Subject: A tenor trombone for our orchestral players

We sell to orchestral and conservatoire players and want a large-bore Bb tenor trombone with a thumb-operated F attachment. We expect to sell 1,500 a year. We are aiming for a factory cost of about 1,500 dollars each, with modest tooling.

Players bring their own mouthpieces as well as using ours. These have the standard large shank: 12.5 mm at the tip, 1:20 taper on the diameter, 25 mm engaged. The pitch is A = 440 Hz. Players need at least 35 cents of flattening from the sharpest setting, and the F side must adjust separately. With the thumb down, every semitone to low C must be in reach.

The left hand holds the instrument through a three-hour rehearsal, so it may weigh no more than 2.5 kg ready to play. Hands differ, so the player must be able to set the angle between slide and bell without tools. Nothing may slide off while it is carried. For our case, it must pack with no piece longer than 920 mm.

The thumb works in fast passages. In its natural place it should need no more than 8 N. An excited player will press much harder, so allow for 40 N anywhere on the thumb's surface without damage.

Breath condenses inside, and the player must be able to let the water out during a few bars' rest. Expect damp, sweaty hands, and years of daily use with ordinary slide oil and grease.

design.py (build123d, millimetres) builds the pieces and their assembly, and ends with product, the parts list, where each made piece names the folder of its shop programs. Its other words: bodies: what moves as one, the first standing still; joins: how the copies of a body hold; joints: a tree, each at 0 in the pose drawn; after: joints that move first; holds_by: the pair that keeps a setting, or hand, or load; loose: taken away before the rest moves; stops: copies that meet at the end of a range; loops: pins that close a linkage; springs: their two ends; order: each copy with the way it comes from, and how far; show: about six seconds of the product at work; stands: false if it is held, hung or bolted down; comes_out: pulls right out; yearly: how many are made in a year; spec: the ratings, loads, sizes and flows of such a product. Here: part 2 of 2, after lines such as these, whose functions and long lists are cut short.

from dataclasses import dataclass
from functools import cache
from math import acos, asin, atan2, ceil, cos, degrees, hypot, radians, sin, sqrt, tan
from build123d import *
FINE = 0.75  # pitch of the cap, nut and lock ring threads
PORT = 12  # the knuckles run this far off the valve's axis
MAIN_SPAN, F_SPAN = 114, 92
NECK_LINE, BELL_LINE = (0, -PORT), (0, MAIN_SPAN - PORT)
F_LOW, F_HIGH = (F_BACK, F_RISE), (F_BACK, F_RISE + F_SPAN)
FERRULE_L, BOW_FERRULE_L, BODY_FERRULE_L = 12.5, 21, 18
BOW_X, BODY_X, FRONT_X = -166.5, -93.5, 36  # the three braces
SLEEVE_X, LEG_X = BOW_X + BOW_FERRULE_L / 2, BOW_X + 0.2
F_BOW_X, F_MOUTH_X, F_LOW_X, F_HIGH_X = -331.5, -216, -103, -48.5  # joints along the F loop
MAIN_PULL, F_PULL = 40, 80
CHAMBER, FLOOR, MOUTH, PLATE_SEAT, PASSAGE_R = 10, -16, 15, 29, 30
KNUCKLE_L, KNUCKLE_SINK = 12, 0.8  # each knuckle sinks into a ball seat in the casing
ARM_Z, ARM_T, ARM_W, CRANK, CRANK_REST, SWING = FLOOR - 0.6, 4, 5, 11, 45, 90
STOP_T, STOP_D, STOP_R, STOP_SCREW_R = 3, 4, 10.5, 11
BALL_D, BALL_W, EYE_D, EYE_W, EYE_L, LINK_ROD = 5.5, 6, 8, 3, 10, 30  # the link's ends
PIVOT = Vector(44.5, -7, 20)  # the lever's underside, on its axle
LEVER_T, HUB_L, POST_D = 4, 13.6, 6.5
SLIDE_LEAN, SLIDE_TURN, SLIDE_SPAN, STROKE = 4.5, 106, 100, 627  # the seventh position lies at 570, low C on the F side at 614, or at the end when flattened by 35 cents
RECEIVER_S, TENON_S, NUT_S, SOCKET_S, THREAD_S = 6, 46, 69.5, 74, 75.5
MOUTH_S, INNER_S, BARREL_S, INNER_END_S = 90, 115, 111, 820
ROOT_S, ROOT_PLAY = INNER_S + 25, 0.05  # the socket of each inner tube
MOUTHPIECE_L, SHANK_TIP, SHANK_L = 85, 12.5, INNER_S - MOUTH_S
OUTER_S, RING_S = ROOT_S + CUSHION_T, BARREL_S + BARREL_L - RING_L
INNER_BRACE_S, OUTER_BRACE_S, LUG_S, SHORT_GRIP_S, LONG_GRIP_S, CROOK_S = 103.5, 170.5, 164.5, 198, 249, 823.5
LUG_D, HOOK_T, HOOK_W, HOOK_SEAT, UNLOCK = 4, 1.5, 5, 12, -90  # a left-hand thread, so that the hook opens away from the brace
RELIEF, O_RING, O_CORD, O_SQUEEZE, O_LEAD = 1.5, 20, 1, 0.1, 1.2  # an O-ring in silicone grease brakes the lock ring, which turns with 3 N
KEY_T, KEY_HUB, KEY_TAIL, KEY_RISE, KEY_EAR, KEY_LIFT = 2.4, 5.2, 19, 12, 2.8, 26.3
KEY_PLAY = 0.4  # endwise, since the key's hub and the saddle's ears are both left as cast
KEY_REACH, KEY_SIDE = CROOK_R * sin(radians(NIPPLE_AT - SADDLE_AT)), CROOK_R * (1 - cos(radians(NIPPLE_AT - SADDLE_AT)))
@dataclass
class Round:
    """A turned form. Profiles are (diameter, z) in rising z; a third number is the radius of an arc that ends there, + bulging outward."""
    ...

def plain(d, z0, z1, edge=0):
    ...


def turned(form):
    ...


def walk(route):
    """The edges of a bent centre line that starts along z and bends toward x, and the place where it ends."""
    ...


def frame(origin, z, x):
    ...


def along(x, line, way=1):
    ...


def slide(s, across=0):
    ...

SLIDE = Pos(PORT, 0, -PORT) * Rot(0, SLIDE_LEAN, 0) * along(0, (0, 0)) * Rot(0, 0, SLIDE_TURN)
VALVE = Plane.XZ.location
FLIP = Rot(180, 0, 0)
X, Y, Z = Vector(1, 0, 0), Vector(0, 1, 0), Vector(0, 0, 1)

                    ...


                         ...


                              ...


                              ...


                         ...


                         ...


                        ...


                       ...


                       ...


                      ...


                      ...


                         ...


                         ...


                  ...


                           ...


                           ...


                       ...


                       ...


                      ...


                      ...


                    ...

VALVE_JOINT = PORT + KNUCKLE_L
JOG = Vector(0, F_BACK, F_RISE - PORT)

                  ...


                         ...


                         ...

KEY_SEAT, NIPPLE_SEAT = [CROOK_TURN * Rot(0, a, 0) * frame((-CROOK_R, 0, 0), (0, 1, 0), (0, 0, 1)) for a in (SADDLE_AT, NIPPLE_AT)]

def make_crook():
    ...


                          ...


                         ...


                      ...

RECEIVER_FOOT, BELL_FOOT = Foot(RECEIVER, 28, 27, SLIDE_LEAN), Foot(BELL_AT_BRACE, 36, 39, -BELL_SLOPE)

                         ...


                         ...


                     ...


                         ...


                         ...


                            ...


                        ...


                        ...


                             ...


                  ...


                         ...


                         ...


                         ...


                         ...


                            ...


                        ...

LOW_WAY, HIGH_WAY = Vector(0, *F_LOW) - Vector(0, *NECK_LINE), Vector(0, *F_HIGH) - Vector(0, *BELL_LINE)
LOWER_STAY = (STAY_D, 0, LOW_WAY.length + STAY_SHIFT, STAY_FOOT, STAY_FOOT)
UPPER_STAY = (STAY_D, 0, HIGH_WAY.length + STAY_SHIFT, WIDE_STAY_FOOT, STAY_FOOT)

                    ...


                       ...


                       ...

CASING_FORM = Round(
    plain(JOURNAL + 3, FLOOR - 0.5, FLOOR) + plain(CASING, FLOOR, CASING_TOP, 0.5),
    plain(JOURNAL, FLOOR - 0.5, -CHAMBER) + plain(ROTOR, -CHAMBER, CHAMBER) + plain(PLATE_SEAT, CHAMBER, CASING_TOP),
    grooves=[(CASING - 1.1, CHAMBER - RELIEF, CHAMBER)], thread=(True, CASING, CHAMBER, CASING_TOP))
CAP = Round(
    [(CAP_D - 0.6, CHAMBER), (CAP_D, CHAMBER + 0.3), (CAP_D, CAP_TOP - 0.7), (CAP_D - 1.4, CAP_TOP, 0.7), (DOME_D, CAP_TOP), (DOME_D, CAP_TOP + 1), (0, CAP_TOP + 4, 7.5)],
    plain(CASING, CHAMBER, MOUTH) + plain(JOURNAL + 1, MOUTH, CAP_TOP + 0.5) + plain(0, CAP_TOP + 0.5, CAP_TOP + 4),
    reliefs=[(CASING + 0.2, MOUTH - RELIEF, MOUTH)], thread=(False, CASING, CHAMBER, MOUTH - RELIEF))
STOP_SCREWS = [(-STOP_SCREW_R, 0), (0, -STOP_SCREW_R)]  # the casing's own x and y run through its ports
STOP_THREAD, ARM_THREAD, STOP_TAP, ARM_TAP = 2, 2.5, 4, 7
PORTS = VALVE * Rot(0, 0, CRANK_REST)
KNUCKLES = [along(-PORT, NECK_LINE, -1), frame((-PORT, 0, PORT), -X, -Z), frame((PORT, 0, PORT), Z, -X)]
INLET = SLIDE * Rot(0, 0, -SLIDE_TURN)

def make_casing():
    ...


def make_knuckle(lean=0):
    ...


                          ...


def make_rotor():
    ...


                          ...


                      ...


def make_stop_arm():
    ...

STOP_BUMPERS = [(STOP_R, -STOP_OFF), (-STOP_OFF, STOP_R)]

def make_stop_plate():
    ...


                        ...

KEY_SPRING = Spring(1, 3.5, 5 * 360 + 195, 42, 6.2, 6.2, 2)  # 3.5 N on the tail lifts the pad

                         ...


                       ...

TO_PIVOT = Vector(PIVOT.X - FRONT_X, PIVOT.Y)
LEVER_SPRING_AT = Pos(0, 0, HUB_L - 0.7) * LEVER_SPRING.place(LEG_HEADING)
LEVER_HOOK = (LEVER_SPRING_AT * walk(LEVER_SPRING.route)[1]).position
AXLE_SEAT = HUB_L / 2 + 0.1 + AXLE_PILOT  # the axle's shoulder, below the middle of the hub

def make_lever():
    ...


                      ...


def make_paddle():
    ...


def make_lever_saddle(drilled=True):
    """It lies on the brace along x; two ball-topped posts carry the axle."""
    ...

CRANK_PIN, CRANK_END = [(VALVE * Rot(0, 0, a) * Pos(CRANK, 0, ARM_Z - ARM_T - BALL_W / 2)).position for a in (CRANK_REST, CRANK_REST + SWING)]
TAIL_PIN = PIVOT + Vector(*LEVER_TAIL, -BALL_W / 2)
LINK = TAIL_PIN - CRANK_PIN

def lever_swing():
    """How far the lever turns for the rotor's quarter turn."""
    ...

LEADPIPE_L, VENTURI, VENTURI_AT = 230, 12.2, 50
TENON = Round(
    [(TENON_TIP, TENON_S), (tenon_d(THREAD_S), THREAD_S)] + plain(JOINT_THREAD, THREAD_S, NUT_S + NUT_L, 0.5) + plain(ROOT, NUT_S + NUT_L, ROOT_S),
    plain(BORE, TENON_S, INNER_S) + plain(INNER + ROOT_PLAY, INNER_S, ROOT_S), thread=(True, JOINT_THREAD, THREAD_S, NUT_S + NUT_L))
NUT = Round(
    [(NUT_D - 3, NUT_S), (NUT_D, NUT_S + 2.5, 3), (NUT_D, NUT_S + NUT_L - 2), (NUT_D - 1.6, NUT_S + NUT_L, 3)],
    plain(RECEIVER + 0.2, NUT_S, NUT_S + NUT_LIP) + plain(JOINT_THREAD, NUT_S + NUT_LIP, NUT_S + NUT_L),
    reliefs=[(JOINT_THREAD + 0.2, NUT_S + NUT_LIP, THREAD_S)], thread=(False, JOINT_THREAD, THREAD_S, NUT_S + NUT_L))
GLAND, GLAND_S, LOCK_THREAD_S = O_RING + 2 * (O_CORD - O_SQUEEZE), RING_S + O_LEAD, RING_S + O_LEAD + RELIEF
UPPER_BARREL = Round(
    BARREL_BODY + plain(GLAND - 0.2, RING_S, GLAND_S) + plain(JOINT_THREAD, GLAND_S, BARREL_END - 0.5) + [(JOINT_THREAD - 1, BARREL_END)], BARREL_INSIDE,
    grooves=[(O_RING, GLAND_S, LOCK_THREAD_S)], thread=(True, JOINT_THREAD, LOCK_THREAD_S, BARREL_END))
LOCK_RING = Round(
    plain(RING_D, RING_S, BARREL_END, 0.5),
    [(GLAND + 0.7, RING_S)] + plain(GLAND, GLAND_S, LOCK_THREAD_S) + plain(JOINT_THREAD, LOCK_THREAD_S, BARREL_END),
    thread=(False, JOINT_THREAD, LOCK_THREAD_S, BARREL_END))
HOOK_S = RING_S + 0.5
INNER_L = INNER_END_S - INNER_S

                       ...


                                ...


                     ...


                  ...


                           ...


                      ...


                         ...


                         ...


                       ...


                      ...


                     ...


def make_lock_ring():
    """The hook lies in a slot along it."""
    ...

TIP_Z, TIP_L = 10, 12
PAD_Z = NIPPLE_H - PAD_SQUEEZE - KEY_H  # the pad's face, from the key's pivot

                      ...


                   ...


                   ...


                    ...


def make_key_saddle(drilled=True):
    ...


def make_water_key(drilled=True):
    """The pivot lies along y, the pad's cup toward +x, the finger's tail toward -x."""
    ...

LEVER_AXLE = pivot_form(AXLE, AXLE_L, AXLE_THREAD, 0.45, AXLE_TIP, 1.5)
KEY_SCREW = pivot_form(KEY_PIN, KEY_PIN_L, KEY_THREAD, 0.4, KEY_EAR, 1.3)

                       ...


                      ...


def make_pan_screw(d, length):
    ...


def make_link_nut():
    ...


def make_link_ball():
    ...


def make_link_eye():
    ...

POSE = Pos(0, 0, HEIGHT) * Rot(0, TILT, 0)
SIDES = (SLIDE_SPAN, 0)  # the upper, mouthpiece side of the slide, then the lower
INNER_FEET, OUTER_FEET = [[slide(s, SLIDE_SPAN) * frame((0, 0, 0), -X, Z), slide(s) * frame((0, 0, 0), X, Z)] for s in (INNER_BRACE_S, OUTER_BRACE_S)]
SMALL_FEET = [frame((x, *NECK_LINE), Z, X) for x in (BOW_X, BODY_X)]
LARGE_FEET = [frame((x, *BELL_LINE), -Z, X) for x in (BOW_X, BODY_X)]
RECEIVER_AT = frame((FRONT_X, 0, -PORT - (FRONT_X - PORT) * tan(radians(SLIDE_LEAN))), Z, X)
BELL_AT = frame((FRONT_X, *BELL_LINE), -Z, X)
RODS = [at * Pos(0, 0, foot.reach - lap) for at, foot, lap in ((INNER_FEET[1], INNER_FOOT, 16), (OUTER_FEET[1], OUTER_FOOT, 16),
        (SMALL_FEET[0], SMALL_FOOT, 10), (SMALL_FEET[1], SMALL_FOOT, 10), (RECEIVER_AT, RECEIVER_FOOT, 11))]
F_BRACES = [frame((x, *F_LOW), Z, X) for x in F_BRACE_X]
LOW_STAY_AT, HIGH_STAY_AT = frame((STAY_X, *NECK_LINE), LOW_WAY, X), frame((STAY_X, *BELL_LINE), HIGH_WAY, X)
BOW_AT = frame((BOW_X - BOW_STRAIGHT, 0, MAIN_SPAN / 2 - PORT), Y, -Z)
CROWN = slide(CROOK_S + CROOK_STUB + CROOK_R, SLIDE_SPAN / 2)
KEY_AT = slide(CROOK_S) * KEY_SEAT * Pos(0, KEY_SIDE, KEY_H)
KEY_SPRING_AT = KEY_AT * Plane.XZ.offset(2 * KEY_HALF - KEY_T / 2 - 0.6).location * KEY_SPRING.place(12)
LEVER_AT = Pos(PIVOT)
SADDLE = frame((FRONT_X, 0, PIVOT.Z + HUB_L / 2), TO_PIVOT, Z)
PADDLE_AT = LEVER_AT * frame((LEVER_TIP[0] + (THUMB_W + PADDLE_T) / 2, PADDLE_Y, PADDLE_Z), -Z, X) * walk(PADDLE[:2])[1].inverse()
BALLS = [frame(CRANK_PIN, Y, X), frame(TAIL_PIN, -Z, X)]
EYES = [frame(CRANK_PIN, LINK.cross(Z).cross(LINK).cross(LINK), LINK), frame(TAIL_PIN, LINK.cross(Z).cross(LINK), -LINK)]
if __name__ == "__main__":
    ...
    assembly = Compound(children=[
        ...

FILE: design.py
        PORTS * make_casing(),  # Casing
        *[at * make_knuckle() for at in KNUCKLES],  # Knuckle
        INLET * make_inlet_knuckle(),  # Inlet knuckle
        VALVE * make_rotor(),  # Rotor
        PORTS * make_bearing_plate(),  # Bearing plate
        VALVE * make_valve_cap(),  # Valve cap
        PORTS * Pos(0, 0, ARM_Z - ARM_T) * make_stop_arm(),  # Stop arm
        PORTS * Pos(0, 0, FLOOR - STOP_T) * make_stop_plate(),  # Stop plate

        *[PORTS * Pos(*p, FLOOR - ARM_T) * make_stop_bumper() for p in STOP_BUMPERS],  # Stop bumper
        *[PORTS * Pos(*p, FLOOR - STOP_T) * FLIP * make_pan_screw(STOP_THREAD, 6) for p in STOP_SCREWS],  # Stop screw
        VALVE * Pos(0, 0, ARM_Z - ARM_T) * FLIP * make_pan_screw(ARM_THREAD, 6),  # Arm screw
        *[at * make_link_ball() for at in BALLS],  # Link ball
        *[at * make_link_eye() for at in EYES],  # Link eye
        *[at * frame((EYE_L, 0, 0), X, Y) * make_link_nut() for at in EYES],  # Link nut
        *[at * Pos(0, 0, BALL_W / 2) * make_pan_screw(ARM_THREAD, 10) for at in BALLS],  # Ball screw
        frame(CRANK_PIN, LINK, LINK.cross(Z)) * Pos(0, 0, (LINK.length + LINK_ROD) / 2) * turned(Round(plain(ARM_THREAD, -LINK_ROD, 0))),  # Link rod
        SADDLE * make_lever_saddle(),  # Lever saddle
        LEVER_AT * make_lever(),  # Lever
        LEVER_AT * make_lever_hub(),  # Lever hub
        PADDLE_AT * make_paddle(),  # Paddle
        LEVER_AT * LEVER_SPRING_AT * make_lever_spring(),  # Lever spring
        LEVER_AT * Pos(0, 0, HUB_L / 2 - AXLE_SEAT) * make_lever_axle(),  # Lever axle
        along(-VALVE_JOINT, NECK_LINE, -1) * make_gooseneck(),  # Gooseneck
        along(BODY_X, NECK_LINE, -1) * make_neck_ferrule(),  # Neck ferrule
        along(BODY_X, BELL_LINE) * make_bell_ferrule(),  # Bell ferrule
        along(SLEEVE_X, NECK_LINE) * make_small_sleeve(),  # Small sleeve
        along(SLEEVE_X, BELL_LINE) * make_large_sleeve(),  # Large sleeve
        along(SLEEVE_X, NECK_LINE) * make_small_ring(),  # Small ring
        along(SLEEVE_X, BELL_LINE) * make_large_ring(),  # Large ring
        along(LEG_X, NECK_LINE) * make_small_leg(),  # Small leg
        along(LEG_X, BELL_LINE) * make_large_leg(),  # Large leg
        along(BOW_X, NECK_LINE) * make_small_bow_ferrule(),  # Small bow ferrule
        along(BOW_X, BELL_LINE) * make_large_bow_ferrule(),  # Large bow ferrule
        BOW_AT * make_near_bow_half(),  # Near bow half
        BOW_AT * make_far_bow_half(),  # Far bow half
        frame((-VALVE_JOINT, 0, PORT), -X, JOG) * make_lower_branch(),  # Lower branch
        frame((PORT, 0, VALVE_JOINT), Z, Y) * make_upper_branch(),  # Upper branch
        *[at * make_ferrule() for at in (*[k * Pos(0, 0, KNUCKLE_L) for k in KNUCKLES[1:]], along(F_LOW_X, F_LOW), along(F_HIGH_X, F_HIGH), *[slide(CROOK_S, t) for t in SIDES])],  # Ferrule
        *[at * make_step_ferrule() for at in (along(-VALVE_JOINT, NECK_LINE), along(F_BOW_X, F_LOW, -1), along(F_BOW_X, F_HIGH, -1))],  # Step ferrule
        along(F_MOUTH_X, F_LOW) * make_lower_f_sleeve(),  # Lower F sleeve
        along(F_MOUTH_X, F_HIGH) * make_upper_f_sleeve(),  # Upper F sleeve
        *[along(F_MOUTH_X, line) * make_sleeve_ring() for line in (F_LOW, F_HIGH)],  # Sleeve ring
        *[along(F_BOW_X, line) * make_f_leg() for line in (F_LOW, F_HIGH)],  # F leg
        along(F_BOW_X, F_LOW, -1) * make_f_bow(),  # F bow
        *[at * make_f_brace() for at in F_BRACES],  # F brace
        LOW_STAY_AT * make_lower_stay(),  # Lower stay
        HIGH_STAY_AT * make_upper_stay(),  # Upper stay
        *[at * make_stay_flange() for at in (LOW_STAY_AT, LOW_STAY_AT * Pos(0, 0, LOWER_STAY[2]) * FLIP, HIGH_STAY_AT * Pos(0, 0, UPPER_STAY[2]) * FLIP)],  # Stay flange
        HIGH_STAY_AT * make_wide_stay_flange(),  # Wide stay flange
        *[at * make_brace_rod() for at in RODS],  # Brace rod
        *[at * make_inner_flange() for at in INNER_FEET],  # Inner flange
        *[at * make_inner_socket() for at in INNER_FEET],  # Inner socket
        *[at * make_f_flange() for at in F_BRACES + [at * Pos(0, 0, F_SPAN) * FLIP for at in F_BRACES]],  # F flange
        *[at * make_outer_flange() for at in OUTER_FEET],  # Outer flange
        *[at * make_outer_socket() for at in OUTER_FEET],  # Outer socket
        *[at * make_small_flange() for at in SMALL_FEET],  # Small flange
        *[at * make_small_socket() for at in SMALL_FEET],  # Small socket
        *[at * make_large_flange() for at in LARGE_FEET],  # Large flange
        *[at * make_large_socket() for at in LARGE_FEET],  # Large socket
        RECEIVER_AT * Rot(0, RECEIVER_FOOT.lean, 0) * make_receiver_flange(),  # Receiver flange
        RECEIVER_AT * make_receiver_socket(),  # Receiver socket
        BELL_AT * Rot(0, BELL_FOOT.lean, 0) * make_bell_flange(),  # Bell flange
        BELL_AT * make_bell_socket(),  # Bell socket
        SLIDE * make_slide_receiver(),  # Slide receiver
        SLIDE * make_slide_nut(),  # Slide nut
        SLIDE * make_tenon(),  # Tenon
        SLIDE * make_lower_barrel(),  # Lower barrel
        slide(0, SLIDE_SPAN) * make_upper_barrel(),  # Upper barrel
        slide(0, SLIDE_SPAN) * make_mouthpiece_receiver(),  # Mouthpiece receiver
        slide(INNER_S - MOUTHPIECE_L, SLIDE_SPAN) * make_mouthpiece(),  # Mouthpiece
        slide(INNER_S, SLIDE_SPAN) * make_leadpipe(),  # Leadpipe
        *[slide(INNER_S, t) * make_inner_tube() for t in SIDES],  # Inner tube
        *[slide(ROOT_S, t) * make_cushion() for t in SIDES],  # Cushion
        slide(GLAND_S + RELIEF / 2, SLIDE_SPAN) * Torus((O_RING + O_CORD) / 2, O_CORD / 2),  # Lock brake
        slide(0, SLIDE_SPAN) * make_lock_ring(),  # Lock ring
        slide(HOOK_S, SLIDE_SPAN) * frame((0, HOOK_SEAT + HOOK_T / 2, 0), Z, -Y) * make_lock_hook(),  # Lock hook
        slide(LUG_S, SLIDE_SPAN) * frame((0, 0, 0), Y, Z) * make_lock_lug(),  # Lock lug
        *[slide(OUTER_S, t) * make_outer_tube() for t in SIDES],  # Outer tube
        slide(OUTER_S, SLIDE_SPAN) * make_short_grip(),  # Short grip
        slide(OUTER_S) * make_long_grip(),  # Long grip
        slide(CROOK_S) * make_crook(),  # Crook
        CROWN * make_guard(),  # Guard
        CROWN * make_guard_pin(),  # Guard pin
        CROWN * Pos(0, 0, TIP_Z) * make_bumper(),  # Bumper
        slide(CROOK_S) * NIPPLE_SEAT * make_nipple(),  # Nipple
        slide(CROOK_S) * KEY_SEAT * make_key_saddle(),  # Key saddle
        KEY_AT * make_water_key(),  # Water key
        KEY_AT * Pos(KEY_REACH, 0, PAD_Z) * make_key_pad(),  # Key pad
        KEY_SPRING_AT * make_key_spring(),  # Key spring
        KEY_AT * frame((0, (KEY_T + KEY_PLAY) / 2, 0), -Y, X) * make_key_screw(),  # Key screw
    ])
    assembly.location = POSE


# ---------------------------------------------------------------- the product
def point(at):
    return tuple((POSE * (at if isinstance(at, Location) else Pos(at))).position)


def way(v, at=Location()):
    return tuple(Vector(point(at * Pos(v.normalized()))) - Vector(point(at)))


def copies(names):
    """A name without a number is that piece's only copy."""
    return [n if n[-1].isdigit() or n[0] == "@" else n + "-1" for n in names.split(", ")]


def made(material, finish, names):
    return {n: {"folder": n.lower().replace(" ", "_"), "material": material, "finish": finish} for n in names.split(", ")}


def thread(male, d, z0, z1, pitch=FINE):
    return {"male": male, "d": d, "pitch": pitch, "from": [0, 0, z0], "to": [0, 0, z1]}


def joined(how, *runs):
    """Each copy of a run to the next."""
    return [[a, b, how] for run in runs for a, b in zip(copies(run), copies(run)[1:])]


def put(names, side=None, travel=15):
    return [{"put": [n], **({"from": side, "travel": travel} if side else {})} for n in copies(names)]


def stack(names, side, travel=25):
    first, rest = names.split(", ", 1)
    return put(first) + put(rest, side, travel)


def group(name, steps, side, travel=15, **more):
    return [{"group": name, "steps": steps}, {"put": ["@" + name], "from": side, "travel": travel, **more}]


def brace(name, names, side):
    """Its flanges are brazed on aside."""
    return group(name, stack(names, side), side, 25)


FORE, AFT, UP, DOWN, FAR, NEAR = way(X), way(-X), way(Z), way(-Z), way(Y), way(-Y)
OUT, IN, ACROSS, SIDE = way(Z, SLIDE), way(-Z, SLIDE), way(X, SLIDE), way(Y, SLIDE)
LOWER_ROOT, UPPER_ROOT = "Tenon, Inner flange-2, Inner socket-2", "Mouthpiece receiver, Inner flange-1, Inner socket-1"
OUTER_BRACE = "Outer flange-2, Outer socket-2, Brace rod-2, Outer socket-1, Outer flange-1"
BOW_BRACE = "Small flange-1, Small socket-1, Brace rod-3, Large socket-1, Large flange-1"
OUTER_YOKE = f"Long grip, {OUTER_BRACE}, Short grip"

BOW_YOKE = f"Small bow ferrule, {BOW_BRACE}, Large bow ferrule"

BODY_BRACE = "Small flange-2, Small socket-2, Brace rod-4, Large socket-2, Large flange-2"
FRONT_BRACE = "Receiver flange, Receiver socket, Brace rod-5, Bell socket, Bell flange"
F_TIES = ["F flange-1, F brace-1, F flange-3", "F flange-2, F brace-2, F flange-4"]
LOW_TIE, HIGH_TIE = "Stay flange-1, Lower stay, Stay flange-2", "Wide stay flange, Upper stay, Stay flange-3"
NECK = "Step ferrule-1, Gooseneck, Neck ferrule, Small sleeve"
F_SLIDE = "F leg-1, Step ferrule-2, F bow, Step ferrule-3, F leg-2"
OUTER_LOOP = "Outer tube-1, Ferrule-5, Crook, Ferrule-6, Outer tube-2"

PIECES = {
    **made("brass C260", "brass", "Bell, Rim wire, Gooseneck, Near bow half, Far bow half, Small leg, Large leg, Lower branch, Upper branch, F leg, F bow, "
           "Stay flange, Wide stay flange, Leadpipe, Outer tube, Crook, Guard, Lock hook"),
    **made("brass C360", "brass", "Casing, Knuckle, Rotor, Bearing plate, Lower stay, Upper stay, Slide nut, Lock lug, Guard pin, Nipple"),
    **made("nickel silver", "nickel silver", "Inlet knuckle, Valve cap, Stop arm, Stop plate, Lever, Lever hub, Paddle, Ferrule, Step ferrule, Neck ferrule, Bell ferrule, "
           "Small bow ferrule, Large bow ferrule, Small sleeve, Large sleeve, Lower F sleeve, Upper F sleeve, Sleeve ring, Small ring, Large ring, F brace, Brace rod, "
           "Inner flange, Outer flange, F flange, Small flange, Large flange, Receiver flange, Bell flange, Inner socket, Outer socket, Small socket, Large socket, "
           "Receiver socket, Bell socket, Slide receiver, Tenon, Mouthpiece receiver, Upper barrel, Lower barrel, Lock ring, Short grip, Long grip"),
    **made("nickel silver", "chrome", "Inner tube"),
    **made("brass C360", "silver", "Mouthpiece"),
    **made("brass CC754S", "brass", "Lever saddle, Key saddle"),
    **made("brass CC754S", "nickel", "Water key"),
    **made("stainless steel 303", "steel", "Lever axle, Key screw"),
    **made("stainless spring steel 301", "dark grey steel", "Lever spring, Key spring"),
    **made("rubber CR", "black rubber", "Stop bumper, Bumper"),
    **made("felt", "white felt", "Cushion"),
    **made("cork", "cork", "Key pad"),
    **{name: {"bought": size, "material": "stainless steel 304", "finish": "steel"} for name, size in (
        ("Stop screw", "ISO7045 M2x6"), ("Arm screw", "ISO7045 M2.5x6"), ("Ball screw", "ISO7045 M2.5x10"),
        ("Link rod", f"ROD M2.5x{LINK_ROD}"), ("Link nut", "ISO4035 M2.5"))},
    "Link ball": {"bought": "miniature rod end M2.5", "material": "stainless steel 420", "finish": "steel"},
    "Link eye": {"bought": "miniature rod end M2.5", "material": "phosphor bronze", "finish": "nickel",
                 "threads": [{"male": False, "d": ARM_THREAD, "pitch": 0.45, "from": [EYE_L, 0, 0], "to": [EYE_D / 2 + 0.5, 0, 0]}]},
    "Lock brake": {"bought": f"ORING {O_RING}x{O_CORD}", "material": "rubber NBR", "finish": "black rubber"},
}
for name, form in {"Casing": CASING_FORM, "Valve cap": CAP, "Tenon": TENON, "Slide nut": NUT, "Upper barrel": UPPER_BARREL, "Lock ring": LOCK_RING,
                   "Lever axle": LEVER_AXLE, "Key screw": KEY_SCREW}.items():
    PIECES[name]["threads"] = [thread(*form.thread)]
PIECES["Bell"]["set"] = True  # its rim is rolled over the wire

product = {
    "name": "Bb/F tenor trombone",
    "yearly": 1500,
    "stands": False,
    "pieces": PIECES,
    "bodies": {
        "frame": copies("Bell, Casing"),
        "inner slide": copies(f"{LOWER_ROOT}, Brace rod-1, {UPPER_ROOT}, Upper barrel, Lower barrel, Leadpipe, Inner tube-1, Inner tube-2, Cushion-1, Cushion-2, Lock brake"),
        "nut": copies("Slide nut"),
        "outer slide": copies(f"{OUTER_YOKE}, {OUTER_LOOP}, Lock lug, Guard, Guard pin, Bumper, Nipple, Key saddle, Key screw, Key spring"),
        "water key": copies("Water key, Key pad"),
        "lock ring": copies("Lock ring, Lock hook"),
        "main slide": copies(f"{BOW_YOKE}, Near bow half, Far bow half, Small leg, Large leg"),
        "F slide": copies(F_SLIDE),
        "rotor": copies("Rotor, Stop arm, Arm screw, Link ball-1, Ball screw-1"),
        "lever": copies("Lever, Lever hub, Paddle, Link ball-2, Ball screw-2"),
        "link": copies("Link rod, Link eye-1, Link eye-2, Link nut-1, Link nut-2"),
        "mouthpiece": copies("Mouthpiece"),
    },
    "joins": [
        # silver brazed by torch along both scarfs with Ag 145, in a nest that keeps the gap, before the ferrules go on; the seams are then rolled flush and the ends sized round
        *joined("solder", "Near bow half, Far bow half"),
        # silver brazed by torch, before any soft solder; the upper barrel is first turned so that its lock, run home, stands square to the brace
        *joined("solder", "Knuckle-1, Casing, Knuckle-2", "Knuckle-3, Casing, Inlet knuckle", "Lever hub, Lever, Paddle", "Lock lug, Short grip", "Guard, Guard pin",
                f"Lower barrel, {LOWER_ROOT}", f"Upper barrel, {UPPER_ROOT}", "Lock ring, Lock hook"),
        # soft soldered with tin-silver, but each flange is silver brazed to its socket or post beforehand
        *joined("solder", OUTER_YOKE, BOW_YOKE, f"Neck ferrule, {BODY_BRACE}, Bell ferrule", f"Inlet knuckle, Slide receiver, {FRONT_BRACE}, Bell",
                f"Knuckle-1, {NECK}, {LOW_TIE}, Lower F sleeve", f"Rim wire, Bell, Bell ferrule, Large sleeve, {HIGH_TIE}, Upper F sleeve",
                "Knuckle-2, Ferrule-1, Lower branch, Ferrule-3, Lower F sleeve, Sleeve ring-1", "Knuckle-3, Ferrule-2, Upper branch, Ferrule-4, Upper F sleeve, Sleeve ring-2",
                *[f"Lower F sleeve, {tie}, Upper F sleeve" for tie in F_TIES], F_SLIDE, "Brace rod-5, Lever saddle",
                *[f"Near bow half, {size} bow ferrule, Far bow half" for size in ("Small", "Large")], "Small bow ferrule, Small leg", "Large bow ferrule, Large leg",
                "Small sleeve, Small ring", "Large sleeve, Large ring",
                "Tenon, Inner tube-2", "Mouthpiece receiver, Inner tube-1, Leadpipe", "Inner socket-2, Brace rod-1, Inner socket-1",
                f"Short grip, {OUTER_LOOP}, Long grip", "Nipple, Crook, Key saddle", "Crook, Guard"),
        *joined("press", "Bearing plate, Casing", "Stop bumper-1, Stop plate, Stop bumper-2", "Bumper, Guard pin"),
        *joined("glue", "Key pad, Water key"),
        # the stop, arm, ball and pivot screws go in with a weak thread locker, which is not listed as glue
    ],
    "joints": [
        # the tenon also pulls out of its taper once the nut is off; either way the slide turns until it nears the bell
        {"name": "slide angle", "type": "hinge", "on": "frame", "moves": "inner slide", "at": point(slide(NUT_S)), "axis": OUT, "range": [-50, 190],
         "after": {"nut": -180}, "holds_by": copies("Slide nut, Slide receiver")},
        {"name": "nut", "type": "screw", "on": "inner slide", "moves": "nut", "at": point(slide(THREAD_S)), "axis": OUT, "pitch": FINE, "range": [-9 * 360, 0], "comes_out": True},
        {"name": "lock", "type": "screw", "on": "inner slide", "moves": "lock ring", "at": point(slide(RING_S, SLIDE_SPAN)), "axis": OUT, "pitch": -FINE,
         "range": [-210, 0], "holds_by": copies("Lock brake, Lock ring")},  # beyond, the hook meets the brace; with the slide off the ring unscrews
        {"name": "slide", "type": "slide", "on": "inner slide", "moves": "outer slide", "at": point(slide(INNER_END_S)), "axis": OUT, "range": [0, STROKE],
         "after": {"lock": UNLOCK}, "comes_out": True, "holds_by": "hand"},  # no stop outward: further on it pulls off
        {"name": "water key", "type": "hinge", "on": "outer slide", "moves": "water key", "at": point(KEY_AT), "axis": way(-Y, KEY_AT), "range": [0, KEY_LIFT]},
        {"name": "valve", "type": "hinge", "on": "frame", "moves": "rotor", "at": point(VALVE), "axis": NEAR, "range": [0, SWING]},
        {"name": "thumb", "type": "hinge", "on": "frame", "moves": "lever", "at": point(PIVOT), "axis": UP, "range": [0, lever_swing()]},
        {"name": "link", "type": "ball", "on": "rotor", "moves": "link", "at": point(CRANK_PIN), "axis": FAR},
        # it is the stiff grease between legs and sleeves that holds and seals both tuning slides; past their range they pull out
        {"name": "main tuning", "type": "slide", "on": "frame", "moves": "main slide", "at": point(along(SLEEVE_X, NECK_LINE)), "axis": AFT, "range": [0, MAIN_PULL],
         "comes_out": True, "holds_by": copies("Large leg, Large sleeve")},
        {"name": "F tuning", "type": "slide", "on": "frame", "moves": "F slide", "at": point(along(F_MOUTH_X, F_LOW)), "axis": AFT, "range": [0, F_PULL],
         "comes_out": True, "holds_by": copies("F leg-1, Lower F sleeve")},
        # the taper has no play: it wedges, holds and seals
        {"name": "mouthpiece", "type": "slide", "on": "inner slide", "moves": "mouthpiece", "at": point(slide(MOUTH_S, SLIDE_SPAN)), "axis": IN, "range": [0, SHANK_L + 1], "loose": True},
    ],
    "loops": [{"between": ["link", "lever"], "type": "ball", "at": point(TAIL_PIN), "axis": UP}],
    "stops": [{"joint": joint, "at": at, "between": copies(pair)} for joint, at, pair in (
        ("valve", 0, "Stop arm, Stop bumper-1"), ("valve", SWING, "Stop arm, Stop bumper-2"), ("slide", 0, "Long grip, Cushion-2"), ("lock", 0, "Lock ring, Upper barrel"),
        ("nut", 0, "Slide nut, Slide receiver"), ("water key", 0, "Key pad, Nipple"), ("water key", KEY_LIFT, "Water key, Crook"),
        ("main tuning", 0, "Large bow ferrule, Large sleeve"), ("F tuning", 0, "F leg-1, Lower branch"))],
    "springs": [
        {"copy": "Lever spring-1", "from": ["frame", point(LEVER_AT * LEVER_SPRING_AT)], "to": ["lever", point(PIVOT + LEVER_HOOK)]},
        {"copy": "Key spring-1", "from": ["outer slide", point(KEY_SPRING_AT)], "to": ["water key", point(KEY_SPRING_AT * walk(KEY_SPRING.route)[1])]}],
    "order": [
        *put("Casing"), *[step for name, x, z in (("Knuckle-1", -1, -1), ("Knuckle-2", -1, 1), ("Knuckle-3", 1, 1), ("Inlet knuckle", 1, -1)) for step in put(name, way(Vector(x, 0, z)))],
        *group("receiver", stack("Slide receiver, Slide nut", IN, 80), OUT),
        *put(f"{NECK}, Ferrule-1, Lower branch, Ferrule-3", AFT), *put("Ferrule-2, Upper branch", UP), *put("Ferrule-4", AFT),
        *group("F sleeves", put("Lower F sleeve") + brace("rear tie", F_TIES[0], UP) + brace("front tie", F_TIES[1], UP) + put("Upper F sleeve", UP), AFT),
        *brace("body brace", BODY_BRACE, UP), *brace("front brace", FRONT_BRACE, UP),
        *group("bell", put("Bell") + put("Rim wire", AFT, 520) + put("Bell ferrule, Large sleeve", AFT), UP, 40),
        *group("lower stay", stack(LOW_TIE, way(LOW_WAY)), AFT, 105), *group("upper stay", stack(HIGH_TIE, way(HIGH_WAY)), AFT, 105),
        *put("Sleeve ring-1, Sleeve ring-2, Small ring, Large ring", AFT), *put("Lever saddle", way(TO_PIVOT)),
        *put("Rotor, Bearing plate, Valve cap", NEAR, 40),
        *put("Stop plate, Stop screw-1, Stop screw-2, Stop bumper-1, Stop bumper-2, Stop arm, Arm screw", FAR),
        *group("lever", stack("Lever, Lever hub", UP) + put("Paddle", FORE) + put("Lever spring", UP), FORE, 20), *put("Lever axle", UP, 28),
        *group("link", put("Link rod") + put("Link nut-1", way(-LINK)) + put("Link nut-2", way(LINK))
               + [{"put": copies(f"Link eye-{k}, Link ball-{k}"), "from": way(v), "travel": 10} for k, v in ((1, -LINK), (2, LINK))], FAR),
        *put("Ball screw-1", FAR), *put("Ball screw-2", DOWN),
        # the legs of both tuning slides stand in their sleeves while they are soldered
        *group("main slide", put("Small bow ferrule") + brace("bow brace", BOW_BRACE, UP) + put("Large bow ferrule", UP)
               + group("bow", stack("Near bow half, Far bow half", FAR), AFT) + put("Small leg, Large leg", FORE), AFT, 70),
        *group("F slide", stack("F bow, Step ferrule-2, Step ferrule-3, F leg-1, F leg-2", FORE), AFT, 120),
        # each tinned tube is sweated into its brazed root; the brace rod is soldered last, with the tubes standing in the finished outer slide to set them parallel
        *group("inner slide", stack(LOWER_ROOT, ACROSS) + put("Lower barrel, Inner tube-2", OUT, 45)
               + group("upper side", stack(UPPER_ROOT, way(-X, SLIDE)) + put("Upper barrel", OUT, 45)
                       + group("upper tube", stack("Inner tube-1, Leadpipe", IN, LEADPIPE_L + 5), OUT, 45) + put("Brace rod-1", way(-X, SLIDE), 20), ACROSS, 20)
               + put("Cushion-1, Cushion-2, Lock brake", OUT, INNER_L), OUT, 40),
        *group("outer slide", put("Long grip") + brace("outer brace", OUTER_BRACE, ACROSS) + group("lug", stack("Short grip, Lock lug", SIDE), ACROSS)
               + put("Outer tube-1, Outer tube-2", OUT, 130) + put("Ferrule-5, Ferrule-6, Crook", OUT) + brace("guard", "Guard, Guard pin", OUT)
               + put("Nipple, Key saddle", SIDE) + put("Bumper", OUT)
               + group("key", stack("Water key, Key pad", way(-Z, KEY_AT)) + put("Key spring", way(-Y, KEY_AT)), SIDE) + put("Key screw", way(-Y, KEY_AT), 20)
               # the finished lock is slipped over the short grip, and is run onto its barrel's thread before the slide is pushed right home
               + group("lock", stack("Lock ring, Lock hook", SIDE), IN, 30, turn={"at": point(slide(RING_S, SLIDE_SPAN)), "axis": OUT, "angle": UNLOCK}), OUT, INNER_L),
        *put("Mouthpiece", IN, 30),
    ],
    "spec": {
        "grams": 2200,
        "loads": [{"joint": "thumb", "newtons": 50}, {"joint": "water key", "newtons": 50}],
        "work": [{"drive": "thumb", "by": "finger", "out": "valve", "travel": SWING}],
        # from the leadpipe to the bell's stem, in Bb and in F; at rest the valve shuts the F loop off
        "flows": [{"of": "air", "bar": 0.1, "in": point(slide(INNER_S + 20, SLIDE_SPAN)), "out": point(out), "bore": 11, **state} for out, state in (
            *[(along(BODY_X + 1.5 * BODY_FERRULE_L, BELL_LINE), {"open": {"valve": turn}}) for turn in (0, SWING)],
            (along(F_MOUTH_X, F_HIGH), {"open": {"valve": SWING}, "shut": {"valve": 0}}))],
    },
    "show": [{"move": {"lock": UNLOCK}, "seconds": 0.6}, {"move": {"slide": STROKE}, "seconds": 1.5}, {"move": {"slide": 80, "valve": SWING}, "seconds": 1.2},
             {"move": {"valve": 0}, "seconds": 0.4}, {"move": {"water key": KEY_LIFT, "main tuning": 25, "F tuning": 40}, "seconds": 0.9},
             {"move": {"water key": 0, "main tuning": 0, "F tuning": 0, "slide": 0}, "seconds": 0.9}, {"move": {"lock": 0}, "seconds": 0.5}],
}
